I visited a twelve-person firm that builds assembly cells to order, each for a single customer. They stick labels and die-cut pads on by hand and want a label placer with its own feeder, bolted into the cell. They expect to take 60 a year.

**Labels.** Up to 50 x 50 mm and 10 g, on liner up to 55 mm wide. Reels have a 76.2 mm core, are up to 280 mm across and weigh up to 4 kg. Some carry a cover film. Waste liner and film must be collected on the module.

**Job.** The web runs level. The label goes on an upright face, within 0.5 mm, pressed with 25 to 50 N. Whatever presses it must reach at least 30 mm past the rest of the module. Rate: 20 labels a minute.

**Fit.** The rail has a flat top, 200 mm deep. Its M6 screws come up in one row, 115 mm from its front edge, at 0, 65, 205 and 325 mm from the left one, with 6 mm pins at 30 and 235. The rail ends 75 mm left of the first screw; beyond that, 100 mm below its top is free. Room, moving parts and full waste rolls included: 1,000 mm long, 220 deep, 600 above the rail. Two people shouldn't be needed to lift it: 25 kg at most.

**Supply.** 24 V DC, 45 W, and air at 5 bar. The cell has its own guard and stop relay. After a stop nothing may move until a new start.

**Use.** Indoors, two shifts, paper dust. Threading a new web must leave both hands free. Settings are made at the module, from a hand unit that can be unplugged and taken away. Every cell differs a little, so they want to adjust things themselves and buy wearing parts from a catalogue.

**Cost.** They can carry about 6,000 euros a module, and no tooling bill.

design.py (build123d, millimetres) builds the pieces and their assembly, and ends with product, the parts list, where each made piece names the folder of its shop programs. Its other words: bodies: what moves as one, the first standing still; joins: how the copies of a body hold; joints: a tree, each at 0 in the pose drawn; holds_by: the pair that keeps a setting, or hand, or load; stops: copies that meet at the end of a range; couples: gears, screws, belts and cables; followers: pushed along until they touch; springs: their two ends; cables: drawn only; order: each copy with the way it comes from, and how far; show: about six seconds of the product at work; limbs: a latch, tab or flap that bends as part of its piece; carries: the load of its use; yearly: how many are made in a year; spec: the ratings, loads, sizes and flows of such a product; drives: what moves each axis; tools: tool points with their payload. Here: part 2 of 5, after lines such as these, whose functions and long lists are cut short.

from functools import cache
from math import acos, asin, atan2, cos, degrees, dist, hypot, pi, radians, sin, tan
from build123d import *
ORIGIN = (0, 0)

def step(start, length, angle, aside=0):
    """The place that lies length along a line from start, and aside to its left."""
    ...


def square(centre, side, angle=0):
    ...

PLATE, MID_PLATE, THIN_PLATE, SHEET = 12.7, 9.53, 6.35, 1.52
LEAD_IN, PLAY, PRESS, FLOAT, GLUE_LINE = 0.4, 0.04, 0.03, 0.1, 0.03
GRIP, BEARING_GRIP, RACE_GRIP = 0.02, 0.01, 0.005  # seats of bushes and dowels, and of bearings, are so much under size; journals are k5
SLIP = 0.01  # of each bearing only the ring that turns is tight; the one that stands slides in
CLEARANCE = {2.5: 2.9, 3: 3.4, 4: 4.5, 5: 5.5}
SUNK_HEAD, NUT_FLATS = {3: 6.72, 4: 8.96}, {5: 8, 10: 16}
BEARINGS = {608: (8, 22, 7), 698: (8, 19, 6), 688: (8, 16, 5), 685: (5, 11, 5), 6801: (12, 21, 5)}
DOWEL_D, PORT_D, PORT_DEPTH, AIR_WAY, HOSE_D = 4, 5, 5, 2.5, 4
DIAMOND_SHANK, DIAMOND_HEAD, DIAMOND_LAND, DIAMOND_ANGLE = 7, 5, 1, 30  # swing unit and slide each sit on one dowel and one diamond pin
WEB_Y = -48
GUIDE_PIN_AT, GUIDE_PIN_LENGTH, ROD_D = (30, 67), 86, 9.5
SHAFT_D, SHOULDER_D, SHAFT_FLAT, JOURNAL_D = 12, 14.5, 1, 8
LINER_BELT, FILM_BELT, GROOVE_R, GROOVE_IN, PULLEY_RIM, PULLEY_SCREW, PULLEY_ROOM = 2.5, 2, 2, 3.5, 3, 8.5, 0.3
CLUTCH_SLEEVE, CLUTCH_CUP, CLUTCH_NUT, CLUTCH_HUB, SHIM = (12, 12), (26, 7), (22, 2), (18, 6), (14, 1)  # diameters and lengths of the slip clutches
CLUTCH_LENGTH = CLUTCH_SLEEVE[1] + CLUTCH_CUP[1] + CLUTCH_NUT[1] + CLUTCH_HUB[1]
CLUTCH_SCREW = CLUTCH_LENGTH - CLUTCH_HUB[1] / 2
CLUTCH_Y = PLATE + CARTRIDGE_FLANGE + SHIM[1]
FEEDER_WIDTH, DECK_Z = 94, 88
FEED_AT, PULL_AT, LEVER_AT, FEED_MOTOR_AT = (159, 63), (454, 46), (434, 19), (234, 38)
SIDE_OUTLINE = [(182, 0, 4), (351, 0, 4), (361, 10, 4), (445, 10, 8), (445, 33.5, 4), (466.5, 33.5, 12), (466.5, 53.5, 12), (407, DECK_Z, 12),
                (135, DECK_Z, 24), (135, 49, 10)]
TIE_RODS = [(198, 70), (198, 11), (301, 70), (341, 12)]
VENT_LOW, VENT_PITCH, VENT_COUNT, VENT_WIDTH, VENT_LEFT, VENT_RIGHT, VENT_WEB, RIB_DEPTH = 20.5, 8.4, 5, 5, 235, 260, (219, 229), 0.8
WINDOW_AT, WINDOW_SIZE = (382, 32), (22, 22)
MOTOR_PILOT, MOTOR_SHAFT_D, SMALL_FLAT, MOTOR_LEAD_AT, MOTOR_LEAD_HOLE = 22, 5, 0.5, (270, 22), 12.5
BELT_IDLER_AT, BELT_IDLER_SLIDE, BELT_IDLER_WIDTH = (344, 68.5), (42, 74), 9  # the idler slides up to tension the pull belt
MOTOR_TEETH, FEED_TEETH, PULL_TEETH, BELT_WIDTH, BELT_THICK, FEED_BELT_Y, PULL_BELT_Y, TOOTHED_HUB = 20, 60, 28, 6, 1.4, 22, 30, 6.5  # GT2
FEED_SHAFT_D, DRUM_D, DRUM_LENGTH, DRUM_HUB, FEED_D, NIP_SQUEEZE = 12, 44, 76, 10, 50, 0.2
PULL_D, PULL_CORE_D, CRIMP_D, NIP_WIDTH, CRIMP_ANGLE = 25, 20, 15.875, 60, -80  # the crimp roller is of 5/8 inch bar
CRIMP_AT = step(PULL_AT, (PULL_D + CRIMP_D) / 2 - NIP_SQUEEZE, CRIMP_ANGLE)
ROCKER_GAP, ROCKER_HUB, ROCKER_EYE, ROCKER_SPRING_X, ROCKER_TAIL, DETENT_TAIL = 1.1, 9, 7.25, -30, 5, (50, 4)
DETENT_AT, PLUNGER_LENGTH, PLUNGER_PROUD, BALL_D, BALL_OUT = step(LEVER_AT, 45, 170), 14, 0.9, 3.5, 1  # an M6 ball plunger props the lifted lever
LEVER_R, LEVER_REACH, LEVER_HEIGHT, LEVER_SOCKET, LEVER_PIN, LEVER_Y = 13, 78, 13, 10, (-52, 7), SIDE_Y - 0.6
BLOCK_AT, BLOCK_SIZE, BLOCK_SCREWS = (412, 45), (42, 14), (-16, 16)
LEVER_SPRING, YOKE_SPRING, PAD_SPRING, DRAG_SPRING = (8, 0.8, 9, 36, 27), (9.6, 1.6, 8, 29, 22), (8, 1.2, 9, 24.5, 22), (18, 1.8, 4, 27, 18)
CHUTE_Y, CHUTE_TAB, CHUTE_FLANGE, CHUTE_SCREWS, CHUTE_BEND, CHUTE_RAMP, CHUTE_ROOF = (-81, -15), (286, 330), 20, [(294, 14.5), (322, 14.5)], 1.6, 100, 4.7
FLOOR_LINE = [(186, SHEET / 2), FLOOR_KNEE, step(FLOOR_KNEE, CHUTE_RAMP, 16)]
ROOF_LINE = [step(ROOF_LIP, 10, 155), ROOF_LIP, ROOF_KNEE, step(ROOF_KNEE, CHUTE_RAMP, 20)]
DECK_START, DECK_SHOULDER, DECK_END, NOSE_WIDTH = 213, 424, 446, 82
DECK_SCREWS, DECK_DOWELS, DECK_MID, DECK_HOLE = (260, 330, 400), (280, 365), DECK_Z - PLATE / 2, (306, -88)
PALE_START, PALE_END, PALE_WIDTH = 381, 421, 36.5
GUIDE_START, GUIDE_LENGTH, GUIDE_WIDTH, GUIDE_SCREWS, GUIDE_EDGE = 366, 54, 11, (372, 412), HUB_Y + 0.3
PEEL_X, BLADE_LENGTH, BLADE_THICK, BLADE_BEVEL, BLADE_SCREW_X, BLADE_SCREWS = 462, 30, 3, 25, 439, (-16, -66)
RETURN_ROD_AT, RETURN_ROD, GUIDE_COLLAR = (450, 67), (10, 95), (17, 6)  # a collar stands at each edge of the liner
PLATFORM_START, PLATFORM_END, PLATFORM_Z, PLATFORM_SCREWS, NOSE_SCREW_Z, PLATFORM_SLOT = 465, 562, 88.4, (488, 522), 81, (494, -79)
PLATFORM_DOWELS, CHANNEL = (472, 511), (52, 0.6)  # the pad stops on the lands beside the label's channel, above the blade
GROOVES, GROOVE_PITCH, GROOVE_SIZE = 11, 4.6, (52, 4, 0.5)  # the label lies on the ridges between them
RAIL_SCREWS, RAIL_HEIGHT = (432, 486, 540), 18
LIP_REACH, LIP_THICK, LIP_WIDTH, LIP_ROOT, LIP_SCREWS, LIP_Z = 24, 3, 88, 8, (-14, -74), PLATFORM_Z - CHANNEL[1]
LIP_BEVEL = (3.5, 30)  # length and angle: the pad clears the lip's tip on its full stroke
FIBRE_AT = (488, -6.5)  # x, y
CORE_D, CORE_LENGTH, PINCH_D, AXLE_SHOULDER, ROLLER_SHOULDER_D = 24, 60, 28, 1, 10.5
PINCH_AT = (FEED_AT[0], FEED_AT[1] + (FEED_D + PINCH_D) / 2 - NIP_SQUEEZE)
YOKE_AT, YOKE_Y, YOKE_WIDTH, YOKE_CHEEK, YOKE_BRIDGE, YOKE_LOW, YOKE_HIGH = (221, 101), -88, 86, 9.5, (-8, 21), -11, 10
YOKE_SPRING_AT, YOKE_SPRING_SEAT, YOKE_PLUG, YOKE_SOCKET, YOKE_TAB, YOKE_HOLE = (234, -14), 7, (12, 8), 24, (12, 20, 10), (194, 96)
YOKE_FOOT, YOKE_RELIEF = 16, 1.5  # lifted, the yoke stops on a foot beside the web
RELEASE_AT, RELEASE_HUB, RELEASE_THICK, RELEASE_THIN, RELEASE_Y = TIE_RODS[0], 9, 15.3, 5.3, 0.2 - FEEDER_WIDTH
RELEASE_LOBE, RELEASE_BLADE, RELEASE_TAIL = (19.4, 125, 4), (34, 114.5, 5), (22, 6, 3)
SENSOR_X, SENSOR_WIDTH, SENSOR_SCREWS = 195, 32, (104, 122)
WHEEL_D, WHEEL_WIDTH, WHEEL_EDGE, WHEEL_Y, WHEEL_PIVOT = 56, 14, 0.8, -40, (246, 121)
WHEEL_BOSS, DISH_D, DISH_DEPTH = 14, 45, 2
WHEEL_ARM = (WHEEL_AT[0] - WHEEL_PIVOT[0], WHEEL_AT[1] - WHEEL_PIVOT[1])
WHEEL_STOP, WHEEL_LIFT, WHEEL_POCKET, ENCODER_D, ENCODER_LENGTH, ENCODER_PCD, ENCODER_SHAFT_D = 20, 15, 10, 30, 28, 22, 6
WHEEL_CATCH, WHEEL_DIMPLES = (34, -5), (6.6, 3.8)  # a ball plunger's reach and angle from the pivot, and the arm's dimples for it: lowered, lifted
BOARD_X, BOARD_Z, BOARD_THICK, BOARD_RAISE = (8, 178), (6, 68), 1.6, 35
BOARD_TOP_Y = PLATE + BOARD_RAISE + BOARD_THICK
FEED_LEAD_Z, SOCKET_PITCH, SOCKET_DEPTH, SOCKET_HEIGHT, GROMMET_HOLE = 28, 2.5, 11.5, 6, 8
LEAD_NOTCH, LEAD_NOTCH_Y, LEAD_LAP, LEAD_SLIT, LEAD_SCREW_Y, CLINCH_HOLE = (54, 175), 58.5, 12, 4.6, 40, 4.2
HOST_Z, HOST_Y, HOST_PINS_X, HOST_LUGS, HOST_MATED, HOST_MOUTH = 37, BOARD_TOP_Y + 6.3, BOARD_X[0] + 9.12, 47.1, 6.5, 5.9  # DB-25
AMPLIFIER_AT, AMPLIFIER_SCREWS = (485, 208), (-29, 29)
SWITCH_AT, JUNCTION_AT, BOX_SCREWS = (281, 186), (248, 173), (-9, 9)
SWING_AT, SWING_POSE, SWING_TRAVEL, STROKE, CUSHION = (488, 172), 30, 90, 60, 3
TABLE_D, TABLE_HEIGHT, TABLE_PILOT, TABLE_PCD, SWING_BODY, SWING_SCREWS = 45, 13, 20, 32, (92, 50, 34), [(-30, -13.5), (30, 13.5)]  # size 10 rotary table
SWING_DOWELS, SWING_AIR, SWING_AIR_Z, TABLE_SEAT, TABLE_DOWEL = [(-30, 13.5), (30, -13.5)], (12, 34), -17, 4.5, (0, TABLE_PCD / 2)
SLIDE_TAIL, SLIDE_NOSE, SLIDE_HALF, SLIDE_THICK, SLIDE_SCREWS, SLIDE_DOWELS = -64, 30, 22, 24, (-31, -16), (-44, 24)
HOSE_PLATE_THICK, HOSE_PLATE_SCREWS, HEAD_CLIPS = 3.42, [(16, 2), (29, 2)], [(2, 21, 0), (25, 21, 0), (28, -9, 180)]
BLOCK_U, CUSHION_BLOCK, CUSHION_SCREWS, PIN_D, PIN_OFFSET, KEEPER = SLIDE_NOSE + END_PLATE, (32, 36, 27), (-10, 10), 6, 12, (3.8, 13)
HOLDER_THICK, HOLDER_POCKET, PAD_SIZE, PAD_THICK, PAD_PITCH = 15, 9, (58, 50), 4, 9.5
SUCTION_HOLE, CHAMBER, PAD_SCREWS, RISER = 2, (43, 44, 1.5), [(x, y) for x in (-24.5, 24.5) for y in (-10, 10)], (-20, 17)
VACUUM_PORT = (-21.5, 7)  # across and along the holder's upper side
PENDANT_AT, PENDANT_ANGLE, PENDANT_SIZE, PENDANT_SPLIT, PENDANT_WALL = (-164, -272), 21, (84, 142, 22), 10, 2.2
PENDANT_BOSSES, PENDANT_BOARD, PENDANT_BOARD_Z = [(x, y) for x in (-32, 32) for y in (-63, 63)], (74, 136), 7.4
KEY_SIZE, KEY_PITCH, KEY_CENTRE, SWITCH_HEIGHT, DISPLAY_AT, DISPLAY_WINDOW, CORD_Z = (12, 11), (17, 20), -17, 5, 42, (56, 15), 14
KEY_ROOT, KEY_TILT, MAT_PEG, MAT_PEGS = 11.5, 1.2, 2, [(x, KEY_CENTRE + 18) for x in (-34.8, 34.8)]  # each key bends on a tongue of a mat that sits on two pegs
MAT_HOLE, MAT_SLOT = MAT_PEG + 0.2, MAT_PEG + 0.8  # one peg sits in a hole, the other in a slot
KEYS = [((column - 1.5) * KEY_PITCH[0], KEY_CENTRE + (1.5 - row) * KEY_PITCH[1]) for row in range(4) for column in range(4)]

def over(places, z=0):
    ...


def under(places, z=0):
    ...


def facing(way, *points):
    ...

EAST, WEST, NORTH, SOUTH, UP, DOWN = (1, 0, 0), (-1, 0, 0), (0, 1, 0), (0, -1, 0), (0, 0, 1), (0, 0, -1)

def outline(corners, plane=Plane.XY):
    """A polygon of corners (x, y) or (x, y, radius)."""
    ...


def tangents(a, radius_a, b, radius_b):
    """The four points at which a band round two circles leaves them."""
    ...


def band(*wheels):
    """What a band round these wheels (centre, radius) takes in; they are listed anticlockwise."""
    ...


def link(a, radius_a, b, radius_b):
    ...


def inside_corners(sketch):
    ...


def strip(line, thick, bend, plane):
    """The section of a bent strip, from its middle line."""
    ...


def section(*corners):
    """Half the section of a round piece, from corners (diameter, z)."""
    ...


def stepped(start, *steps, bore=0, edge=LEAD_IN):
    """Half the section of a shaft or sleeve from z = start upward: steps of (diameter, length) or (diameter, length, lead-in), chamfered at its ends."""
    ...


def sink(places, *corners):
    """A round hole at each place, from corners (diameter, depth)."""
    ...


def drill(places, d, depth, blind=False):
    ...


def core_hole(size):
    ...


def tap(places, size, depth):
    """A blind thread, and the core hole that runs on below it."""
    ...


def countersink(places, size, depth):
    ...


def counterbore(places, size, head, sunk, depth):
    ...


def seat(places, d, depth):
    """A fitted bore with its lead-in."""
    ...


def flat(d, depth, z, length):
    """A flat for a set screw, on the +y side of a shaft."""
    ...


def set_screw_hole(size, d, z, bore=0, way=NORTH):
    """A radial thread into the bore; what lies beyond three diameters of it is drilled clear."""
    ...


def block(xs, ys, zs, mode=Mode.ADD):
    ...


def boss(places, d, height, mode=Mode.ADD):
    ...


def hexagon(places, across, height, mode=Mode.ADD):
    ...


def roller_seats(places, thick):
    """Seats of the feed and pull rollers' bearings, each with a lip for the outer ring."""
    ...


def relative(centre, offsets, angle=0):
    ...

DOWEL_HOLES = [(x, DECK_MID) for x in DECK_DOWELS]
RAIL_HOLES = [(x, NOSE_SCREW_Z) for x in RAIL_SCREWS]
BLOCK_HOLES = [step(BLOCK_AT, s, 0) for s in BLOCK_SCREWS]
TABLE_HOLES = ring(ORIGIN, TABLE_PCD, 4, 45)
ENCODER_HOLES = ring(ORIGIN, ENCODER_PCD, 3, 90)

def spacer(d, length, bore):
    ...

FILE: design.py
def tyre(outside, core, length):
    with BuildPart() as sleeve:
        with BuildSketch():
            Circle(outside / 2)
            Circle(core / 2 + GLUE_LINE, mode=Mode.SUBTRACT)
        extrude(amount=length)
    return sleeve.part


def make_pinch_tyre():
    return tyre(PINCH_D, CORE_D, CORE_LENGTH)


def make_feed_tyre():
    return tyre(FEED_D, DRUM_D, DRUM_LENGTH)


def make_pull_tyre():
    return tyre(PULL_D, PULL_CORE_D, NIP_WIDTH)


# Feeder
def vents():
    """The vent slots as (left end, height): each starts one pitch further left than the one below. A web parts the upper two."""
    return [(VENT_LEFT - k * VENT_PITCH, VENT_LOW + k * VENT_PITCH) for k in range(VENT_COUNT)]


RIB_START = SIDE_OUTLINE[-1][0] - 5


def make_side_plate():
    with BuildPart() as plate:
        extrude(outline(SIDE_OUTLINE), MID_PLATE, dir=DOWN)
        with BuildSketch():
            for k, (left, z) in enumerate(vents()):
                for start, end in [(left, VENT_RIGHT)] if k < VENT_COUNT - 2 else [(left, VENT_WEB[0]), (VENT_WEB[1], VENT_RIGHT)]:
                    with Locations(((start + end) / 2, z)):
                        SlotOverall(end - start, VENT_WIDTH)
            with Locations(WINDOW_AT):
                RectangleRounded(*WINDOW_SIZE, 3.5)
        extrude(amount=-MID_PLATE, mode=Mode.SUBTRACT)
        for left, z in vents()[:-1]:
            block((RIB_START, left + VENT_WIDTH), (z - VENT_WIDTH / 2, z + VENT_WIDTH / 2), (-RIB_DEPTH, 0), Mode.SUBTRACT)
        roller_seats(under([FEED_AT, PULL_AT], -MID_PLATE), MID_PLATE)
        seat(under([LEVER_AT], -MID_PLATE), 10 - GRIP, MID_PLATE)
        drill(under(DOWEL_HOLES, -MID_PLATE), DOWEL_D + PLAY / 2, 6.5, blind=True)
        countersink(over(TIE_RODS), 4, MID_PLATE)
        countersink(over(BLOCK_HOLES), 3, MID_PLATE)
    return plate.part


def make_tie_rod():
    with BuildPart() as rod:
        revolve(stepped(0, (ROD_D, FEEDER_WIDTH)), Axis.Z)
        tap(under([ORIGIN]) + over([ORIGIN], FEEDER_WIDTH), 4, 9)
    return rod.part


def chute(line, wall):
    """A strip along the liner's way, as it lies in the machine. Its tab is bent up so far in front of the main plate."""
    level, back = line[1][1], -wall - SHEET / 2
    with BuildPart() as guide:
        extrude(strip(line, SHEET, CHUTE_BEND, Plane.XZ.offset(-CHUTE_Y[0])), CHUTE_Y[1] - CHUTE_Y[0], dir=NORTH)
        extrude(strip([(CHUTE_Y[1], level), (back, level), (back, CHUTE_FLANGE)], SHEET, CHUTE_BEND, Plane.YZ.offset(CHUTE_TAB[0])), CHUTE_TAB[1] - CHUTE_TAB[0], dir=EAST)
        drill(facing(NORTH, *[(x, -wall, z) for x, z in CHUTE_SCREWS]), CLEARANCE[3], SHEET)
    return guide.part


def make_chute_floor():
    return chute(FLOOR_LINE, 0)


def make_chute_roof():
    return chute(ROOF_LINE, SHEET)


def make_guide_collar():
    d, length = GUIDE_COLLAR
    with BuildPart() as collar:
        revolve(stepped(0, GUIDE_COLLAR, bore=RETURN_ROD[0] + 0.03), Axis.Z)
        set_screw_hole(3, d, length / 2)
    return collar.part


BLADE_HOLES = [(BLADE_SCREW_X, y) for y in BLADE_SCREWS]
GUIDE_HOLES = [(x, GUIDE_EDGE + GUIDE_WIDTH / 2) for x in GUIDE_SCREWS]


def make_deck():
    """The web's table; it lies as in the machine, with its top at z = 0."""
    across = (-FEEDER_WIDTH, 0)
    with BuildPart() as deck:
        extrude(outline([(DECK_START, -FEEDER_WIDTH), (DECK_SHOULDER, -FEEDER_WIDTH), (DECK_SHOULDER, -NOSE_WIDTH, 3.5), (DECK_END, -NOSE_WIDTH), (DECK_END, 0),
                         (DECK_START, 0)]), PLATE, dir=DOWN)
        with BuildSketch():
            with Locations(((PALE_START + PALE_END) / 2, GUIDE_EDGE - FEEDER_WIDTH / 2)):
                RectangleRounded(PALE_END - PALE_START + 0.4, FEEDER_WIDTH, 3.5)
        extrude(amount=-SHEET, mode=Mode.SUBTRACT)
        block((PEEL_X - BLADE_LENGTH, DECK_END), across, (-BLADE_THICK, 0), Mode.SUBTRACT)
        drill(over([YOKE_SPRING_AT]), YOKE_SPRING[0] + 0.5, YOKE_SPRING_SEAT)
        drill(over(BLADE_HOLES + GUIDE_HOLES), 3, PLATE)
        countersink(over([DECK_HOLE]), 3, PLATE)
        tap(facing(NORTH, *[(x, 0, -PLATE / 2) for x in DECK_SCREWS]), 4, 9)
        drill(facing(NORTH, *[(x, 0, -PLATE / 2) for x in DECK_DOWELS]) + facing(SOUTH, *[(x, -FEEDER_WIDTH, -PLATE / 2) for x in DECK_DOWELS]), DOWEL_D - GRIP, 8, blind=True)
        tap(facing(SOUTH, (RAIL_SCREWS[0], -NOSE_WIDTH, NOSE_SCREW_Z - DECK_Z)), 4, 9.5)
    return deck.part


def make_pale_plate():
    with BuildPart() as plate:
        with BuildSketch():
            RectangleRounded(PALE_END - PALE_START, PALE_WIDTH, 3.5)
        extrude(amount=SHEET)
    return plate.part


def make_web_guide():
    """The web's rear edge runs along it, in line with the reel's rear flange."""
    with BuildPart() as guide:
        with BuildSketch():
            with Locations((GUIDE_START + GUIDE_LENGTH / 2, GUIDE_EDGE + GUIDE_WIDTH / 2)):
                RectangleRounded(GUIDE_LENGTH, GUIDE_WIDTH, 3)
        extrude(amount=THIN_PLATE)
        drill(over(GUIDE_HOLES, THIN_PLATE), CLEARANCE[3], THIN_PLATE)
    return guide.part


BLADE_LAND = 0.4


def make_peel_blade():
    """The liner turns back round its edge, and the label runs straight on."""
    heel = PEEL_X - (BLADE_THICK - BLADE_LAND) / tan(radians(BLADE_BEVEL))
    with BuildPart() as blade:
        extrude(outline([(PEEL_X - BLADE_LENGTH, -BLADE_THICK), (heel, -BLADE_THICK), (PEEL_X, -BLADE_LAND), (PEEL_X, 0), (PEEL_X - BLADE_LENGTH, 0)], Plane.XZ),
                NOSE_WIDTH, dir=SOUTH)
        countersink(over(BLADE_HOLES), 3, BLADE_THICK)
    return blade.part


FIBRE_HOLES = [step(FIBRE_AT, s, 0) for s in (-7, 7)]


def make_platform():
    level, (wide, deep) = NOSE_SCREW_Z - PLATFORM_Z, CHANNEL
    with BuildPart() as platform:
        block((PLATFORM_START, PLATFORM_END), (-NOSE_WIDTH, 0), (-PLATE, 0))
        block((PLATFORM_START, PLATFORM_END), (WEB_Y - wide / 2, WEB_Y + wide / 2), (-deep, 0), Mode.SUBTRACT)
        with BuildSketch():
            with Locations((PLATFORM_START, WEB_Y)), GridLocations(0, GROOVE_PITCH, 1, GROOVES):
                SlotOverall(2 * GROOVE_SIZE[0], GROOVE_SIZE[1])
            with Locations(PLATFORM_SLOT):
                SlotOverall(9, GROOVE_SIZE[1])
        extrude(amount=-deep - GROOVE_SIZE[2], mode=Mode.SUBTRACT)
        drill(over(FIBRE_HOLES), 3, PLATE)
        drill(over([(552, -57)]), 4.5, PLATE)
        tap(facing(NORTH, *[(x, 0, level) for x in PLATFORM_SCREWS]), 4, 9)
        drill(facing(NORTH, *[(x, 0, level) for x in PLATFORM_DOWELS]), DOWEL_D - GRIP, 8, blind=True)
        tap(facing(SOUTH, *[(x, -NOSE_WIDTH, level) for x in RAIL_SCREWS[1:]]), 4, 9.5)
        tap(facing(EAST, *[(PLATFORM_END, y, level) for y in LIP_SCREWS]), 4, 9.5)
    return platform.part


def make_nose_rail():
    low, start = PLATFORM_Z - RAIL_HEIGHT, DECK_SHOULDER + 3.5
    with BuildPart() as rail:
        extrude(outline([(start, low, 2), (PLATFORM_END, low), (PLATFORM_END, PLATFORM_Z), (start, PLATFORM_Z, 2)]), THIN_PLATE, dir=DOWN)
        drill(over(RAIL_HOLES), CLEARANCE[4], THIN_PLATE)
    return rail.part


def make_end_lip():
    run, slope = LIP_BEVEL
    with BuildPart() as lip:
        block((0, LIP_REACH), (-LIP_WIDTH, 0), (-PLATE, 0))
        block((LIP_ROOT, LIP_REACH), (-LIP_WIDTH, 0), (-PLATE, -LIP_THICK), Mode.SUBTRACT)
        extrude(outline([(LIP_REACH - run, 0), (LIP_REACH, -run * tan(radians(slope))), (LIP_REACH, 0)], Plane.XZ), LIP_WIDTH, dir=SOUTH, mode=Mode.SUBTRACT)
        drill(facing(WEST, *[(0, y, NOSE_SCREW_Z - LIP_Z) for y in LIP_SCREWS]), CLEARANCE[4], LIP_ROOT)
    return lip.part


BELTS_Y, DRUM_Y = CLUTCH_Y + CLUTCH_LENGTH, -2


def make_feed_shaft():
    """z = 0 is the main plate's face, as on the other shafts of the feeder."""
    tail = BELTS_Y
    with BuildPart() as shaft:
        revolve(stepped(-tail, (JOURNAL_D + RACE_GRIP, tail + FLOAT), (FEED_SHAFT_D - PLAY, FEEDER_WIDTH - 2 * FLOAT), (JOURNAL_D + RACE_GRIP, 9)), Axis.Z)
        flat(FEED_SHAFT_D, SHAFT_FLAT, DRUM_HUB / 2 - DRUM_Y, 8)
        flat(JOURNAL_D, SMALL_FLAT, -tail + 9, 18)
    return shaft.part


def make_feed_drum():
    with BuildPart() as drum:
        revolve(stepped(0, (28, DRUM_HUB), (DRUM_D, DRUM_LENGTH), bore=FEED_SHAFT_D), Axis.Z)
        set_screw_hole(4, 28, DRUM_HUB / 2)
    return drum.part


NIP_START = -WEB_Y - NIP_WIDTH / 2
PULL_CLUTCH_Y = PULL_BELT_Y - 4.5


def make_pull_roller():
    tail, neck, nose = PULL_CLUTCH_Y + CLUTCH_LENGTH, 11, FEEDER_WIDTH - NIP_START - NIP_WIDTH - FLOAT
    with BuildPart() as roller:
        revolve(stepped(-tail, (JOURNAL_D - PLAY / 2, tail - 8), (JOURNAL_D + RACE_GRIP, 8 + FLOAT), (neck, NIP_START - FLOAT), (PULL_CORE_D, NIP_WIDTH), (neck, nose),
                        (JOURNAL_D + RACE_GRIP, 8.5)), Axis.Z)
        flat(JOURNAL_D, SMALL_FLAT, 4 - tail, 8)
    return roller.part


ROCKER_IN = ROCKER_GAP + MID_PLATE


def make_crimp_roller():
    """Plain steel: it nips the liner on the pull tyre."""
    bore, _, width = BEARINGS[685]
    journal, neck = (bore + RACE_GRIP, width), 6.8
    with BuildPart() as roller:
        revolve(stepped(ROCKER_IN + FLOAT - width, journal, (neck, NIP_START - ROCKER_IN - FLOAT), (CRIMP_D, NIP_WIDTH),
                        (neck, FEEDER_WIDTH - ROCKER_IN - FLOAT - NIP_START - NIP_WIDTH), journal, edge=0.3), Axis.Z)
    return roller.part


ROCKER_ARM = (CRIMP_AT[0] - LEVER_AT[0], CRIMP_AT[1] - LEVER_AT[1])
SPRING_DIMPLE = 3


def rocker(tail, half, eye):
    """A rocker, with a tail of that length and half that height toward -x."""
    _, outside, width = BEARINGS[685]
    with BuildSketch() as sketch:
        add(link(ORIGIN, ROCKER_HUB, ROCKER_ARM, ROCKER_EYE))
        add(outline([(-tail, -half, 2), (0, -half), (0, half), (-tail, half, 2)]))
        fillet([v for v in sketch.vertices() if -ROCKER_HUB < v.X < 0 and abs(abs(v.Y) - half) < 0.01], 4)
    extrude(sketch.sketch, MID_PLATE, dir=DOWN)
    seat(over([ORIGIN]), JOURNAL_D, MID_PLATE)
    seat(eye, outside + SLIP, width)
    drill(eye, outside - 2, MID_PLATE)
    set_screw_hole(4, 2 * ROCKER_HUB + 2, -MID_PLATE / 2)


def make_rear_rocker():
    """Its tail clicks over the plunger's ball, and rests on it while the nip is open."""
    with BuildPart() as arm:
        rocker(*DETENT_TAIL, over([ROCKER_ARM]))
    return arm.part


def make_front_rocker():
    with BuildPart() as arm:
        rocker(6 - ROCKER_SPRING_X, ROCKER_TAIL, under([ROCKER_ARM], -MID_PLATE))
        drill(facing(NORTH, (ROCKER_SPRING_X, ROCKER_TAIL, -MID_PLATE / 2)), LEVER_SPRING[0] + 0.2, SPRING_DIMPLE)
    return arm.part


ROCKER_SCREWS_Y = (-ROCKER_GAP - MID_PLATE / 2, -FEEDER_WIDTH + ROCKER_GAP + MID_PLATE / 2)
LEVER_SCREW_Y = LEVER_Y - LEVER_SOCKET / 2


def make_lever_shaft():
    with BuildPart() as shaft:
        revolve(stepped(-8, (JOURNAL_D - PLAY, 8 - LEVER_Y + LEVER_SOCKET - 0.5)), Axis.Z)
        for y in (*ROCKER_SCREWS_Y, LEVER_SCREW_Y):
            flat(JOURNAL_D, SMALL_FLAT, -y, 7)
    return shaft.part


def make_lever():
    """Lifted, it opens the pull nip for threading. Its back is z = 0."""
    with BuildPart() as lever:
        with BuildSketch() as sketch:
            Circle(LEVER_R)
            add(outline([(-LEVER_REACH, LEVER_R - LEVER_HEIGHT, 4), (0, LEVER_R - LEVER_HEIGHT), (0, LEVER_R), (-LEVER_REACH, LEVER_R, 4)]))
            fillet(sketch.vertices().sort_by_distance((-LEVER_R, LEVER_R - LEVER_HEIGHT, 0))[0], 4)
        extrude(amount=PLATE)
        fillet(lever.edges().group_by(Axis.Z)[-1], 2)
        drill(under([ORIGIN]), JOURNAL_D, LEVER_SOCKET)
        drill(under([LEVER_PIN]), DOWEL_D - GRIP, 8, blind=True)
        set_screw_hole(4, 2 * LEVER_R, LEVER_SOCKET / 2)
    return lever.part


LEVER_SPRING_AT = (LEVER_AT[0] + ROCKER_SPRING_X, LEVER_AT[1] + ROCKER_TAIL - SPRING_DIMPLE)


def make_spring_block():
    """Screwed inside the side plate; its front is z = 0."""
    low = BLOCK_AT[1] - BLOCK_SIZE[1] / 2
    with BuildPart() as holder:
        with BuildSketch():
            with Locations(BLOCK_AT):
                RectangleRounded(*BLOCK_SIZE, 2)
        extrude(amount=-PLATE)
        drill(over(BLOCK_HOLES), 3, PLATE)
        drill(facing(SOUTH, (LEVER_SPRING_AT[0], low, -FEEDER_WIDTH - ROCKER_SCREWS_Y[1])), LEVER_SPRING[0] + 1, LEVER_SPRING_AT[1] + LEVER_SPRING[4] - low)
    return holder.part


def coil(spring):
    outer, wire, _, _, fitted = spring
    with BuildPart() as tube:
        with BuildSketch():
            Circle(outer / 2)
            Circle(outer / 2 - wire, mode=Mode.SUBTRACT)
        extrude(amount=fitted)
    return tube.part


def make_lever_spring():
    return coil(LEVER_SPRING)


def make_yoke_spring():
    return coil(YOKE_SPRING)


def make_pad_spring():
    return coil(PAD_SPRING)


def make_drag_spring():
    return coil(DRAG_SPRING)


YOKE_AXLE = (PINCH_AT[0] - YOKE_AT[0], PINCH_AT[1] - YOKE_AT[1])
YOKE_PLUG_AT = (YOKE_SPRING_AT[0] - YOKE_AT[0], YOKE_HIGH, YOKE_Y - YOKE_SPRING_AT[1])
YOKE_TAB_AT = (YOKE_BRIDGE[0] + YOKE_TAB[0] / 2, YOKE_HIGH, -YOKE_WIDTH + YOKE_TAB[2] / 2)
YOKE_NOSE, YOKE_STEP, YOKE_WAIST = YOKE_AXLE[0] - 13, YOKE_AXLE[0] + 23, YOKE_AXLE[1] + 5


def make_yoke():
    """An L in plan: the cheek carries the pinch roller, and the spring, put in from above under a screw plug, lifts the bridge's far side. The pivot is the z axis."""
    left, right = YOKE_BRIDGE
    with BuildPart() as yoke:
        extrude(outline([(YOKE_NOSE, 0), (YOKE_NOSE, YOKE_CHEEK), (left, YOKE_CHEEK, 3.5), (left, YOKE_WIDTH), (right, YOKE_WIDTH), (right, 0, 5)],
                        Plane(origin=(0, YOKE_LOW, 0), x_dir=EAST, z_dir=NORTH)), YOKE_HIGH - YOKE_LOW, dir=NORTH)
        extrude(outline([(YOKE_NOSE, YOKE_WAIST), (YOKE_STEP, YOKE_WAIST, 4), (YOKE_STEP + 8, YOKE_HIGH), (YOKE_NOSE, YOKE_HIGH)]), YOKE_CHEEK, dir=DOWN, mode=Mode.SUBTRACT)
        block((YOKE_NOSE, right), (YOKE_LOW, YOKE_LOW + YOKE_RELIEF), (YOKE_FOOT - YOKE_WIDTH, 0), Mode.SUBTRACT)
        drill(over([YOKE_AXLE]), CLEARANCE[5], YOKE_CHEEK)
        drill(under([ORIGIN], -YOKE_WIDTH), JOURNAL_D, YOKE_SOCKET + 1, blind=True)
        countersink(over([(YOKE_HOLE[0] - YOKE_AT[0], YOKE_HOLE[1] - YOKE_AT[1])]), 3, YOKE_CHEEK)
        size, length = YOKE_PLUG
        sink(facing(NORTH, YOKE_PLUG_AT), (size, 0), (size, length + 4), (core_hole(size), length + 4), (core_hole(size), YOKE_HIGH - YOKE_LOW))
        drill(facing(NORTH, YOKE_TAB_AT), 3, YOKE_HIGH)
    return yoke.part


def make_yoke_tab():
    with BuildPart() as tab:
        with BuildSketch():
            RectangleRounded(YOKE_TAB[0], YOKE_TAB[2], 1.5)
        extrude(amount=YOKE_TAB[1])
        drill(over([ORIGIN], YOKE_TAB[1]), CLEARANCE[3], YOKE_TAB[1])
    return tab.part


def release_plan():
    with BuildSketch() as sketch:
        for (reach, angle, radius), root in ((RELEASE_LOBE, RELEASE_HUB), (RELEASE_BLADE, RELEASE_BLADE[2]), (RELEASE_TAIL, 5)):
            add(link(ORIGIN, root, step(ORIGIN, reach, angle), radius))
        fillet(inside_corners(sketch.sketch), 2.5)
    return sketch.sketch


def make_release_lever():
    """Pushed toward the nose, its lobe lifts the yoke. Its tail stops under the deck and its blade on it. Its front is z = 0."""
    with BuildPart() as lever:
        extrude(release_plan(), RELEASE_THIN, dir=DOWN)
        extrude(link(ORIGIN, RELEASE_HUB, step(ORIGIN, *RELEASE_LOBE[:2]), RELEASE_LOBE[2]), RELEASE_THICK, dir=DOWN)
        drill(over([ORIGIN]), ROD_D + 2 * FLOAT, RELEASE_THICK)
    return lever.part


YOKE_BUSH, YOKE_BUSH_Y = 20, YOKE_Y + YOKE_WIDTH + FLOAT
YOKE_CLIP_Y = YOKE_BUSH_Y + YOKE_BUSH + FLOAT


def make_yoke_shaft():
    """z = 0 is the yoke's back. The groove takes a DIN 6799 clip."""
    run = YOKE_BUSH + 2 * FLOAT
    with BuildPart() as shaft:
        revolve(stepped(-run - 0.75 - 2.5, (JOURNAL_D - PLAY, 2.5), (6, 0.75), (JOURNAL_D - PLAY, run), (JOURNAL_D + PRESS, YOKE_SOCKET)), Axis.Z)
    return shaft.part


WHEEL_ARM_Y, WHEEL_SCREW = -0.25 - MID_PLATE, 6


def make_wheel_arm():
    swing = degrees(2 * asin((WHEEL_POCKET - DOWEL_D) / 4 / WHEEL_STOP))
    with BuildPart() as arm:
        with BuildSketch() as sketch:
            add(link(ORIGIN, 9, WHEEL_ARM, ENCODER_D / 2 + 1))
            add(link((-11, 1), 6, ORIGIN, 9))
        extrude(amount=-MID_PLATE)
        seat(under([ORIGIN], -MID_PLATE), 6.03, MID_PLATE)
        drill(under([step(ORIGIN, WHEEL_STOP, swing - WHEEL_LIFT)], -MID_PLATE), WHEEL_POCKET, 4.5)
        countersink(under(relative(WHEEL_ARM, ENCODER_HOLES), -MID_PLATE), 3, MID_PLATE)
        for turn, d in zip((0, WHEEL_LIFT), WHEEL_DIMPLES):  # the ball stands free in the wide one, and holds the lifted arm by the other
            sink(under([step(ORIGIN, WHEEL_CATCH[0], WHEEL_CATCH[1] - turn)], -MID_PLATE), (d, 0), (0, d / 2 / tan(radians(60))))
    return arm.part


def make_measuring_wheel():
    with BuildPart() as wheel:
        revolve(stepped(0, (WHEEL_D, WHEEL_WIDTH), bore=ENCODER_SHAFT_D + PLAY / 2, edge=WHEEL_EDGE), Axis.Z)
        dish = [(DISH_D + 2 * DISH_DEPTH, 0), (DISH_D, DISH_DEPTH), (WHEEL_BOSS, DISH_DEPTH), (WHEEL_BOSS, 0)]
        revolve(section(*[(d, WHEEL_WIDTH - depth) for d, depth in dish]), Axis.Z, mode=Mode.SUBTRACT)
        set_screw_hole(4, WHEEL_D, WHEEL_SCREW, ENCODER_SHAFT_D)
    return wheel.part


# Head
def make_swing_hub():
    """A ring that centres the bracket on the table."""
    return spacer(TABLE_PILOT - PLAY, TABLE_SEAT + MID_PLATE - 0.5, 12)


HUB_SCREW_SUNK = 5.5


def make_slide_bracket():
    with BuildPart() as bracket:
        with BuildSketch():
            with Locations((-9, 0)):
                RectangleRounded(82, 46, 6)
        extrude(amount=-MID_PLATE)
        seat(under([ORIGIN], -MID_PLATE), TABLE_PILOT, MID_PLATE)
        counterbore(over(TABLE_HOLES), 5, 9.5, HUB_SCREW_SUNK, MID_PLATE)
        drill(over([(u, 0) for u in SLIDE_SCREWS]), 4, MID_PLATE)
        drill(over([TABLE_DOWEL, *[(u, 0) for u in SLIDE_DOWELS]]), DOWEL_D - GRIP, MID_PLATE)
    return bracket.part


def make_hose_plate():
    with BuildPart() as plate:
        with BuildSketch():
            add(outline([(-8, -5, 5), (20, -5, 3), (24, -14, 2), (42, -14, 3), (42, 25, 3), (-8, 25, 4)]))
            with Locations((17, 13)):
                SlotOverall(40, 2.5, mode=Mode.SUBTRACT)
        extrude(amount=HOSE_PLATE_THICK)
        drill(over(HOSE_PLATE_SCREWS, HOSE_PLATE_THICK), CLEARANCE[3], HOSE_PLATE_THICK)
        drill(over([clip[:2] for clip in HEAD_CLIPS], HOSE_PLATE_THICK), 3, HOSE_PLATE_THICK)
    return plate.part


# Block, holder and pad stand on z = 0 and face the label; y is across the slide.
PINS = [(0, -PIN_OFFSET), (0, PIN_OFFSET)]
CUSHION_HOLES = [(x, 0) for x in CUSHION_SCREWS]
KEEPER_HOLES = facing(WEST, *[(-CUSHION_BLOCK[0] / 2, side * (PIN_OFFSET - KEEPER[0]), KEEPER[1]) for side in (-1, 1)])
CUSHION_SUNK, PAD_SPRING_SEAT = 17.4, 18


def make_cushion_block():
    wide, long, thick = CUSHION_BLOCK
    with BuildPart() as guide:
        with BuildSketch():
            RectangleRounded(wide, long, 3)
        extrude(amount=thick)
        seat(over(PINS, thick), PIN_D + 0.03, thick)
        counterbore(over(CUSHION_HOLES, thick), 4, 8, CUSHION_SUNK, thick)
        drill(over([ORIGIN], thick), PAD_SPRING[0] + 0.5, PAD_SPRING_SEAT)
        drill(KEEPER_HOLES, 3 - GRIP, wide)
    return guide.part


def make_cushion_pin():
    """z = 0 is the floor of the holder's pocket. A keeper pin lies in the neck, and meets its end."""
    reach = CUSHION_BLOCK[2] - 0.5
    keeper, neck = KEEPER[1] - CUSHION_BLOCK[2] - CUSHION, 6.2
    head = reach + keeper - (1.5 ** 2 - (KEEPER[0] - PIN_D / 2) ** 2) ** 0.5
    with BuildPart() as pin:
        revolve(stepped(-reach, (PIN_D - PLAY, head), (PIN_D - 1.7, neck), (PIN_D - PLAY, reach - head - neck), (PIN_D - GRIP + PRESS, HOLDER_THICK - HOLDER_POCKET - FLOAT),
                        edge=0.3), Axis.Z)
    return pin.part


HOLDER_PORT = facing(NORTH, (VACUUM_PORT[0], PAD_SIZE[1] / 2, VACUUM_PORT[1]))


def make_pad_holder():
    """The cushion block reaches into its pocket, so that the pins are guided over 24."""
    with BuildPart() as holder:
        with BuildSketch():
            RectangleRounded(*PAD_SIZE, 2)
        extrude(amount=HOLDER_THICK)
        with BuildSketch():
            RectangleRounded(CUSHION_BLOCK[0] + 1, CUSHION_BLOCK[1] + 1, 3)
        extrude(amount=HOLDER_POCKET, mode=Mode.SUBTRACT)
        tap(over(PAD_SCREWS, HOLDER_THICK), 3, 7.5)
        drill(under(PINS), PIN_D - GRIP, HOLDER_THICK)
        drill(under([ORIGIN], HOLDER_POCKET), PAD_SPRING[0] + 0.5, PAD_SPRING[4] - CUSHION - PAD_SPRING_SEAT)
        tap(HOLDER_PORT, PORT_D, 6)
        drill(over([RISER], HOLDER_THICK), 3.5, HOLDER_THICK - VACUUM_PORT[1] + 1, blind=True)
    return holder.part


def suction_holes():
    return [(i * PAD_PITCH, j * PAD_PITCH) for i in range(-2, 3) for j in range(-2, 3) if abs(i * j) < 4]


def make_vacuum_pad():
    with BuildPart() as pad:
        with BuildSketch():
            RectangleRounded(*PAD_SIZE, 2)
        extrude(amount=PAD_THICK)
        with BuildSketch():
            RectangleRounded(*CHAMBER[:2], 3.5)
        extrude(amount=CHAMBER[2], mode=Mode.SUBTRACT)
        countersink(over(PAD_SCREWS, PAD_THICK), 3, PAD_THICK)
        drill(over(suction_holes(), PAD_THICK), SUCTION_HOLE, PAD_THICK)
    return pad.part


# Pendant: its pieces are drawn as they lie, on z = 0
PENDANT_BOARD_TOP, PENDANT_CEILING, PENDANT_HEAD = PENDANT_BOARD_Z + BOARD_THICK, PENDANT_SIZE[2] - 2, 3
CAP_NECK = (20, 8)


def pendant_plan(inset=0):
    with BuildSketch() as sketch:
        RectangleRounded(PENDANT_SIZE[0] - 2 * inset, PENDANT_SIZE[1] - 2 * inset, 5 - inset)
    return sketch.sketch


def make_pendant_base():
    with BuildPart() as shell:
        extrude(pendant_plan(), PENDANT_SPLIT)
        chamfer(shell.edges().group_by(Axis.Z)[0], 1)
        extrude(Pos(0, 0, 2) * pendant_plan(PENDANT_WALL), PENDANT_SPLIT, mode=Mode.SUBTRACT)
        boss(over(PENDANT_BOSSES), 9, PENDANT_BOARD_Z)
        boss(over([(x, KEY_CENTRE + y) for x in (-KEY_PITCH[0], KEY_PITCH[0]) for y in (-KEY_PITCH[1], KEY_PITCH[1])]), 4, PENDANT_BOARD_Z)
        counterbore(under(PENDANT_BOSSES), 3, 6.4, PENDANT_HEAD, PENDANT_BOARD_Z)
    return shell.part

def make_pendant_top():
    wide, long, high = PENDANT_SIZE
    with BuildPart() as shell:
        extrude(Pos(0, 0, PENDANT_SPLIT) * pendant_plan(), high - PENDANT_SPLIT)
        fillet(shell.edges().group_by(Axis.Z)[-1], 2)
        extrude(pendant_plan(PENDANT_WALL), PENDANT_CEILING, mode=Mode.SUBTRACT)
        for side in (-1, 1):
            wall = wide / 2 - PENDANT_WALL
            block((side * (wall - 0.3), side * (wall - 1.5)), (-50, 50), (PENDANT_SPLIT - 2, PENDANT_SPLIT + 1))
            block((side * (wall + 1), side * (wall - 1.5)), (-50, 50), (PENDANT_SPLIT, PENDANT_SPLIT + 2))
        boss(over(PENDANT_BOSSES, PENDANT_BOARD_TOP), 7, PENDANT_CEILING - PENDANT_BOARD_TOP)
        drill(under(PENDANT_BOSSES, PENDANT_BOARD_TOP), 2.3, 9.5)
        boss(over(MAT_PEGS, PENDANT_CEILING - 2), MAT_PEG, 2)
        with BuildSketch(Plane.XY.offset(high)):
            with Locations(*KEYS):
                RectangleRounded(KEY_SIZE[0] + 1, KEY_SIZE[1] + 1, 2)
            with Locations((0, DISPLAY_AT)):
                RectangleRounded(*DISPLAY_WINDOW, 1)
        extrude(amount=PENDANT_CEILING - high, mode=Mode.SUBTRACT)
        block((-CAP_NECK[0] / 2, CAP_NECK[0] / 2), (long / 2 - 3, long / 2), (PENDANT_SPLIT, PENDANT_SPLIT + CAP_NECK[1]), Mode.SUBTRACT)
    return shell.part


def make_key_mat():
    """Sixteen keys, each on a tongue of the mat, with a plunger over its switch."""
    top, sole = PENDANT_CEILING, PENDANT_CEILING - 1
    with BuildPart() as mat:
        with BuildSketch(Plane.XY.offset(sole)):
            with Locations((0, KEY_CENTRE + 1.5)):
                RectangleRounded(PENDANT_BOARD[0], 82, 2)
            with Locations(*[(x, y + 2.5) for x, y in KEYS]):
                Rectangle(KEY_SIZE[0] + 2, KEY_SIZE[1] + 7, mode=Mode.SUBTRACT)
            with Locations(*[(x, y + 3.5) for x, y in KEYS]):
                Rectangle(KEY_SIZE[0], KEY_SIZE[1] + 7)
            with Locations(MAT_PEGS[1]):
                SlotOverall(MAT_SLOT, MAT_HOLE, mode=Mode.SUBTRACT)
        extrude(amount=top - sole)
        drill(over(MAT_PEGS[:1], top), MAT_HOLE, top - sole)
        with BuildSketch(Plane.XY.offset(top)):
            with Locations(*KEYS):
                RectangleRounded(*KEY_SIZE, 1.5)
        extrude(amount=3.2)
        plunger = PENDANT_BOARD_TOP + SWITCH_HEIGHT + 0.2
        boss(over(KEYS, plunger), 3.5, sole - plunger)
        boss(over([(x, KEY_CENTRE + y) for x in (-35, 35) for y in (-35, 0, 38)], PENDANT_BOARD_TOP), 3, sole - PENDANT_BOARD_TOP)
    return mat.part


def make_cord_cap():
    """Grips the cord; its neck sits in the notch of the top shell, and its flange behind the wall."""
    end, neck = PENDANT_SIZE[1] / 2, CAP_NECK[0] / 2 - 0.2
    with BuildPart() as cap:
        extrude(outline([(-27, end + 0.1), (27, end + 0.1), (19, end + 14, 3), (-19, end + 14, 3)], Plane.XY.offset(7)), 13, dir=UP)
        block((-neck, neck), (end - PENDANT_WALL - 1, end + 1), (PENDANT_SPLIT, PENDANT_SPLIT + CAP_NECK[1] - 0.1))
        block((-neck - 3, neck + 3), (end - PENDANT_WALL - 1.7, end - PENDANT_WALL - 0.1), (PENDANT_SPLIT, PENDANT_CEILING - 1))
        drill(facing(NORTH, (0, end + 14, CORD_Z)), 4, 20)
    return cap.part


def make_pendant_board():
    with BuildPart() as board:
        with BuildSketch():
            RectangleRounded(*PENDANT_BOARD, 3)
        extrude(amount=BOARD_THICK)
        drill(over(PENDANT_BOSSES, BOARD_THICK), 3.2, BOARD_THICK)
    return board.part


# Standard parts
def screw(size, length, head, key, socket_top, socket_depth):
    with BuildPart() as part:
        revolve(section((0, -length), (0.77 * size, -length), (size, 0.12 * size - length), *head), Axis.Z)
        hexagon(under([ORIGIN], socket_top), key, socket_depth, Mode.SUBTRACT)
    return part.part


@cache
def cap_screw(size, length):
    d, key = {2.5: (4.5, 2), 3: (5.5, 2.5), 4: (7, 3), 5: (8.5, 4)}[size]
    return screw(size, length, [(size, 0), (d, 0), (d, 0.9 * size), (0.9 * d, size), (0, size)], key, size, 0.55 * size)


@cache
def button_screw(size, length):
    d, high, key = 1.9 * size, 0.55 * size, {3: 2, 4: 2.5, 5: 3}[size]
    return screw(size, length, [(size, 0), (d, 0), (d, 0.15 * high), (0.9 * d, 0.4 * high), (0.45 * d, high), (0, high)], key, high, 0.6 * high)


@cache
def sunk_screw(size, length):
    return screw(size, length, [(size, (size - SUNK_HEAD[size]) / 2), (SUNK_HEAD[size], 0), (0, 0)], {3: 2, 4: 2.5}[size], 0, 0.44 * size)


@cache
def set_screw(size, length):
    return screw(size, length, [(size, 0), (0, 0)], size / 2, 0, 0.5 * size)


@cache
def tapping_screw(length):
    return screw(2.9, length, [(2.9, 0), (5.5, 0), (5.5, 1.4), (3.6, 2.4), (0, 2.4)], 1.6, 2.4, 1.3)


def make_shoulder_screw():
    return screw(5, 19, [(5, -10), (6 - PLAY, -10), (6 - PLAY, 0), (10, 0), (10, 4), (9, 4.5), (0, 4.5)], 3, 4.5, 2.5)


@cache
def dowel(d, length):
    with BuildPart() as pin:
        revolve(stepped(0, (d, length), edge=0.1 * d), Axis.Z)
    return pin.part


@cache
def make_diamond_pin():
    """Its head stands on z = 0, and is relieved along x, the line to its round partner."""
    head_d = DOWEL_D - PLAY
    wide = DIAMOND_LAND / 2 + head_d / 2 * cos(asin(DIAMOND_LAND / head_d)) * tan(radians(DIAMOND_ANGLE))
    long = wide / tan(radians(DIAMOND_ANGLE))
    with BuildPart() as pin:
        revolve(stepped(-DIAMOND_SHANK, (DOWEL_D, DIAMOND_SHANK), (head_d, DIAMOND_HEAD)), Axis.Z)
        with BuildSketch():
            Circle(DOWEL_D)
            Polygon((wide, 0), (0, long), (-wide, 0), (0, -long), align=None, mode=Mode.SUBTRACT)
        extrude(amount=DIAMOND_HEAD, mode=Mode.SUBTRACT)
    return pin.part


@cache
def sleeve(bore, *steps):
    with BuildPart() as part:
        revolve(stepped(0, *steps, bore=bore, edge=0.15), Axis.Z)
    return part.part


def outer_ring(name):
    bore, outside, width = BEARINGS[name]
    return sleeve(bore + 0.36 * (outside - bore), (outside, width))


def inner_ring(name):
    bore, outside, width = BEARINGS[name]
    return sleeve(bore, (bore + 0.32 * (outside - bore), width))


@cache
def nut(size, height, collar=0):
    """With a collar, it locks itself."""
    with BuildPart() as part:
        hexagon(over([ORIGIN]), NUT_FLATS[size], height)
        if collar:
            revolve(section((0, height), (1.5 * size, height), (1.28 * size, height + collar), (0, height + collar)), Axis.Z)
        drill(under([ORIGIN]), size, height + collar)
    return part.part


def make_ball_plunger():
    """M6; z = 0 is its nose."""
    with BuildPart() as body:
        revolve(stepped(-PLUNGER_LENGTH, (6, PLUNGER_LENGTH), edge=0.6), Axis.Z)
        sink(over([ORIGIN]), (3.25, 0), (BALL_D + 0.06, BALL_D / 2 - BALL_OUT - 0.2), (BALL_D + 0.06, BALL_D))
        hexagon(over([ORIGIN], -PLUNGER_LENGTH), 3, 3, Mode.SUBTRACT)
    return body.part


def make_plunger_ball():
    with BuildPart() as ball:
        with Locations((0, 0, BALL_OUT - BALL_D / 2)):
            Sphere(BALL_D / 2)
    return ball.part


def make_e_clip():
    with BuildPart() as clip:
        with BuildSketch():
            Circle(6)
            Circle(3, mode=Mode.SUBTRACT)
            Rectangle(6, 5.3, align=(Align.MIN, Align.CENTER), mode=Mode.SUBTRACT)
        extrude(amount=0.7)
    return clip.part


@cache
def standoff(size, length):
    with BuildPart() as post:
        hexagon(over([ORIGIN]), {3: 5.5, 4: 7}[size], length)
        boss(under([ORIGIN]), size, 6)
        drill(over([ORIGIN], length), size, 10)
    return post.part


# Motors, belts and pulleys
def stepper(motor):
    side, length, holes, thread, _ = motor
    with BuildPart() as case:
        for start, end, corner in ((0, 9, 3), (9, length - 9, 5.5), (length - 9, length, 3)):
            with BuildSketch(Plane.XY.offset(-end)) as sketch:
                Rectangle(side, side)
                chamfer(sketch.vertices(), corner * side / 42)
            extrude(amount=end - start)
        boss(over([ORIGIN]), MOTOR_PILOT, 2)
        block((side / 2 - 1, side / 2 + 5), (-6, 6), (2 - length, 9 - length))
        drill(over([ORIGIN], 2), MOTOR_SHAFT_D + 0.06, length - 2)
        drill(over(square(ORIGIN, holes)), thread, 5)
    return case.part


def rotor(motor):
    out = motor[4]
    with BuildPart() as shaft:
        revolve(stepped(-40, (MOTOR_SHAFT_D, 40 + out)), Axis.Z)
        flat(MOTOR_SHAFT_D, SMALL_FLAT, (out + 3) / 2, out - 3)
    return shaft.part


def toothed_d(teeth):
    """Across the tips of a GT2 pulley."""
    return 2 * teeth / pi - 0.5


TOOTHED_SCREW = -4.5 - TOOTHED_HUB / 2


def toothed_pulley(teeth, bore, hub, rims, tracks=1):
    """z = 0 is the middle of the first track; the hub lies below it."""
    with BuildPart() as pulley:
        revolve(stepped(-4.5 - TOOTHED_HUB, (hub, TOOTHED_HUB), *[(rims, 1), (toothed_d(teeth), 7)] * tracks, (rims, 1), bore=bore + PLAY / 2, edge=0.3), Axis.Z)
        set_screw_hole(4, hub, TOOTHED_SCREW)
    return pulley.part


def make_belt_idler():
    return sleeve(7.6, (18, 0.75), (toothed_d(MOTOR_TEETH), 7), (18, 0.75))


def make_idler_post():
    with BuildPart() as post:
        length = PULL_BELT_Y - BELT_IDLER_WIDTH / 2 - PLATE
        revolve(stepped(0, (12, length - 1), (7.4, 1), bore=5.1, edge=0.2), Axis.Z)
    return post.part


# A slip clutch is two parts: the hub that is set on the shaft, and the cup with its sleeve or pulley. z = 0 is the sleeve's end.
def make_clutch_hub():
    with BuildPart() as hub:
        revolve(stepped(CLUTCH_SLEEVE[1] + CLUTCH_CUP[1], CLUTCH_NUT, CLUTCH_HUB, bore=JOURNAL_D + PLAY / 2, edge=0.3), Axis.Z)
        set_screw_hole(3, CLUTCH_HUB[0], CLUTCH_SCREW)
    return hub.part


def make_clutch_sleeve():
    with BuildPart() as cup:
        revolve(stepped(0, CLUTCH_SLEEVE, CLUTCH_CUP, bore=JOURNAL_D + PLAY / 2, edge=0.3), Axis.Z)
        flat(CLUTCH_SLEEVE[0], SMALL_FLAT, PULLEY_SCREW, 5)
    return cup.part


def make_pull_pulley():
    with BuildPart() as cup:
        revolve(stepped(0, (22, 1), (toothed_d(PULL_TEETH), 7), (22, 1), (CLUTCH_SLEEVE[0], CLUTCH_SLEEVE[1] - 9), CLUTCH_CUP, bore=JOURNAL_D + PLAY / 2, edge=0.3), Axis.Z)
    return cup.part


def toothed_belt(*pulleys):
    """Round the motor's pulley and these others (centre, teeth), anticlockwise."""
    wheels = [(at, toothed_d(teeth) / 2) for at, teeth in ((FEED_MOTOR_AT, MOTOR_TEETH), *pulleys)]
    with BuildPart() as belt:
        extrude(band(*[(at, radius + BELT_THICK) for at, radius in wheels]), BELT_WIDTH / 2, both=True)
        extrude(band(*wheels), BELT_WIDTH / 2, both=True, mode=Mode.SUBTRACT)
    return belt.part


def round_belt(cord, a, d_a, b, d_b):
    radius_a, radius_b = (d_a + cord) / 2, (d_b + cord) / 2
    way = degrees(atan2(b[1] - a[1], b[0] - a[0]))
    p, q, r, s = tangents(a, radius_a, b, radius_b)
    with BuildPart() as belt:
        with BuildLine() as path:
            Line(p, q)
            ThreePointArc(q, step(b, radius_b, way), r)
            Line(r, s)
            ThreePointArc(s, step(a, -radius_a, way), p)
        with BuildSketch(Plane(origin=p, z_dir=Vector(q) - Vector(p))):
            Circle(cord / 2)
        sweep(path=path.line)
    return belt.part


# Sensors and electrics
def make_encoder():
    with BuildPart() as case:
        revolve(stepped(0, (ENCODER_D, ENCODER_LENGTH - 2), (14, 2), edge=0.6), Axis.Z)
        drill(over([ORIGIN], ENCODER_LENGTH), ENCODER_SHAFT_D + 0.06, 20)
        drill(under(ENCODER_HOLES), 3, 6.5)
    return case.part


def make_encoder_shaft():
    end = WHEEL_ARM_Y - WHEEL_Y + WHEEL_WIDTH - 1
    with BuildPart() as shaft:
        revolve(stepped(ENCODER_LENGTH - 19.9, (ENCODER_SHAFT_D, end - ENCODER_LENGTH + 19.9)), Axis.Z)
        flat(ENCODER_SHAFT_D, SMALL_FLAT, end - 6, 12)
    return shaft.part


GAP_SENSOR_HOLES = under([(0, z - DECK_Z) for z in SENSOR_SCREWS])


def make_gap_sensor():
    """A fork round the web, with a flared mouth; y = 0 is the deck's level."""
    across = (-SENSOR_WIDTH / 2, SENSOR_WIDTH / 2)
    with BuildPart() as fork:
        extrude(outline([(-7, 0), (46, 0), (46, 16, 3), (30, 24), (30, 74, 2), (1.2, 74), (1.2, 14), (0, 14), (0, 74), (-7, 74)], Plane.YZ.offset(across[0])),
                SENSOR_WIDTH, dir=EAST)
        extrude(outline([(across[0], -2), (across[0] + 5, 0), (across[0] + 5, 1.2), (across[0], 3.2)], Plane.XY.offset(14)), 60, dir=UP, mode=Mode.SUBTRACT)
        for z in (34, 47, 60):
            block((5, 13), (29, 31.5), (z - 3, z + 3))
        boss(facing(NORTH, (-8, 29, 62)), 4, 2.5)
        drill(GAP_SENSOR_HOLES, 4, 10)
    return fork.part


def make_fibre_head():
    with BuildPart() as head:
        block((-11, 11), (-6, 6), (0, 8))
        drill(over([(-7, 0), (7, 0)], 8), CLEARANCE[3], 8)
    return head.part


def make_fibre_lens():
    """It looks 30 degrees down, at the label's rear margin."""
    heel = (-7.7, 0)
    with BuildPart() as lens:
        brow = step(heel, 6.6, 120)
        extrude(outline([(-6, 0), (-6, 8), (brow[0], 8), brow, heel], Plane.YZ), 7, both=True)
        drill(facing((0, *step(ORIGIN, 1, 210)), (0, *step(heel, 4.4, 120))), 2.5, 1)
    return lens.part


def box_holes(offsets):
    return under([(s, 0) for s in offsets])


def make_fibre_amplifier():
    with BuildPart() as case:
        extrude(outline([(-38, -10, 2), (38, -10, 2), (38, 8, 6), (32, 13), (-38, 13, 2)]), 16, dir=UP)
        block((-10, 16), (-10, 4), (16, 19))
        boss(over([(-3, -3), (9, -3)], 19), 5, 1)
        drill(box_holes(AMPLIFIER_SCREWS), 3, 8)
    return case.part


SWITCH_PORT = facing(SOUTH, (0, -12, 13))


def make_vacuum_switch():
    with BuildPart() as case:
        block((-13.5, 13.5), (-12, 12), (0, 25))
        fillet(case.edges().filter_by(Axis.Z), 1.5)
        block((-10, 10), (1, 9), (24.4, 25), Mode.SUBTRACT)
        boss(over([(-7, -6), (0, -6), (7, -6)], 25), 4, 0.8)
        drill(box_holes(BOX_SCREWS), 3, 8)
        drill(SWITCH_PORT, PORT_D, PORT_DEPTH)
    return case.part


JUNCTION_TRUNKS = facing(WEST, (-17, -6, 18), (-17, -6, 12))
JUNCTION_UPPER = facing(NORTH, *[(x, 11, 6) for x in (-10, 0, 10)])
JUNCTION_LOWER = facing(SOUTH, *[(x, -11, 4) for x in (-12, -6, 0, 6, 12)], *[(x, -11, 16) for x in (-4, 4, 12)])


def make_junction_box():
    with BuildPart() as case:
        block((-17, 17), (-11, 11), (0, 22))
        fillet(case.edges().filter_by(Axis.Z), 2)
        boss(over([(x, y) for x in (-10, 0, 10) for y in (-5, 5)], 22), 4, 1)
        drill(JUNCTION_TRUNKS, 4.5, 4)
        drill(JUNCTION_UPPER + JUNCTION_LOWER, 3.5, 4)
        drill(box_holes(BOX_SCREWS), 3, 8)
    return case.part


HOST_SHELL, HOST_POST, HOST_EAR = (38.3, 7.9), 6, 10
HOST_POSTS = facing(WEST, *[(-HOST_POST, side * HOST_LUGS / 2, HOST_Y - BOARD_TOP_Y) for side in (-1, 1)])
HOST_EARS = facing(WEST, *[(-HOST_EAR, side * HOST_LUGS / 2, 0) for side in (-1, 1)])


def make_host_socket():
    """DB-25. It stands on the board, with its mouth toward -x."""
    with BuildPart() as socket:
        block((0, 12.5), (-26.5, 26.5), (0, 12.5))
        with BuildSketch(Plane.YZ):
            with Locations((0, HOST_Y - BOARD_TOP_Y)):
                RectangleRounded(*HOST_SHELL, 2.5)
        extrude(amount=-6)
        hexagon([place * Rot(180, 0, 0) for place in HOST_POSTS], 5, HOST_POST)
        drill(HOST_POSTS, 3, HOST_POST)
    return socket.part


def make_host_plug():
    """DB-25 with its hood; the shell points to +x."""
    with BuildPart() as plug:
        extrude(outline([(0, -27), (0, 27), (-12, 27, 3), (-42, 17, 4), (-42, -17, 4), (-12, -27, 3)]), 8, both=True)
        boss(facing(WEST, (-42, 7, 0), (-42, -7, 0)), 11, 10)
        with BuildSketch(Plane.YZ):
            RectangleRounded(HOST_SHELL[0] + 1, HOST_SHELL[1] + 1, 3)
            RectangleRounded(HOST_SHELL[0] + FLOAT, HOST_SHELL[1] + FLOAT, 2.5, mode=Mode.SUBTRACT)
        extrude(amount=HOST_MOUTH)
        boss(HOST_EARS, 6.2, 30, Mode.SUBTRACT)
        reach = HOST_EAR + HOST_MATED - HOST_POST
        boss([place * Rot(180, 0, 0) for place in HOST_EARS], 6, reach)
        drill(HOST_EARS, CLEARANCE[3], reach)
    return plug.part


@cache
def lead_socket(ways):
    """JST XH, side entry. Its mouth is at x = 0, and faces +x."""
    half = (ways + 1) * SOCKET_PITCH / 2
    with BuildPart() as socket:
        block((-SOCKET_DEPTH, 0), (-half, half), (0, SOCKET_HEIGHT))
        block((-6, 0), (0.8 - half, half - 0.8), (1, SOCKET_HEIGHT - 1), Mode.SUBTRACT)
        block((-6, 0), (-1, 1), (1, SOCKET_HEIGHT), Mode.SUBTRACT)
    return socket.part


@cache
def lead_plug(ways):
    half = (ways + 1) * SOCKET_PITCH / 2 - 0.8 + GRIP
    with BuildPart() as plug:
        block((-6, 2), (-half, half), (1, SOCKET_HEIGHT - 1))
        block((-5, 2), (-0.9, 0.9), (1, SOCKET_HEIGHT - 0.2))
    return plug.part


def make_line_plug():
    with BuildPart() as plug:
        block((-16, 16), (-12, 12), (0, 18))
        chamfer(plug.edges().filter_by(Axis.X), 2)
        block((-12, 4), (-4, 4), (18, 21))
        for y in (-7, 0, 7):
            drill(facing(WEST, (-16, y, 5), (-16, y, 13)), 4.5, 10)
    return plug.part


def make_pendant_socket():
    with BuildPart() as jack:
        block((-7.8, 7.8), (-8.3, 8.3), (0, 16.5))
        block((-5.9, 5.9), (-4.1, 4.1), (3, 16.5), Mode.SUBTRACT)
        block((-3, 3), (0, 6.5), (8, 16.5), Mode.SUBTRACT)
    return jack.part


def make_pendant_plug():
    with BuildPart() as plug:
        block((-5.8, 5.8), (-21, 0), (0, 8))
        block((-1.6, 1.6), (-19, -4), (8, 10))
    return plug.part


DISPLAY_RAISE, DISPLAY_HEADER = 4, 12


def make_display():
    with BuildPart() as module:
        block((-33, 33), (-14, 14), (DISPLAY_RAISE, DISPLAY_RAISE + 1.6))
        block((-31, 31), (-10, 10), (DISPLAY_RAISE + 1.6, PENDANT_CEILING - PENDANT_BOARD_TOP - 0.2))
        block((-20.3, 20.3), (DISPLAY_HEADER - 1.25, DISPLAY_HEADER + 1.25), (0, DISPLAY_RAISE))
    return module.part


def make_cord_tie():
    """Drawn tight round the pendant's cord, it bears on the cord cap."""
    with BuildPart() as tie:
        boss(over([ORIGIN]), 6, 2.5)
        block((2.5, 6.5), (-2, 2), (0, 2.5))
        drill(over([ORIGIN], 2.5), 4, 2.5)
    return tie.part


def make_clinch_nut():
    with BuildPart() as nut:
        revolve(section((3, -0.9), (CLINCH_HOLE, -0.9), (CLINCH_HOLE, 0), (6.3, 0), (6.3, 1.5), (3, 1.5)), Axis.Z)
    return nut.part


def make_grommet():
    return sleeve(4.5, (9.6, 1.5), (GROMMET_HOLE, SHEET), (12, 3))


# Pneumatics
SWING_PORTS = facing(SOUTH, *[(x, -SWING_BODY[1] / 2, SWING_AIR_Z) for x in SWING_AIR])
SWING_SWITCH, SWING_SWITCHES, SWING_SUNK = (2.6 - SWING_BODY[1] / 2, -28), (-36, 14), 7
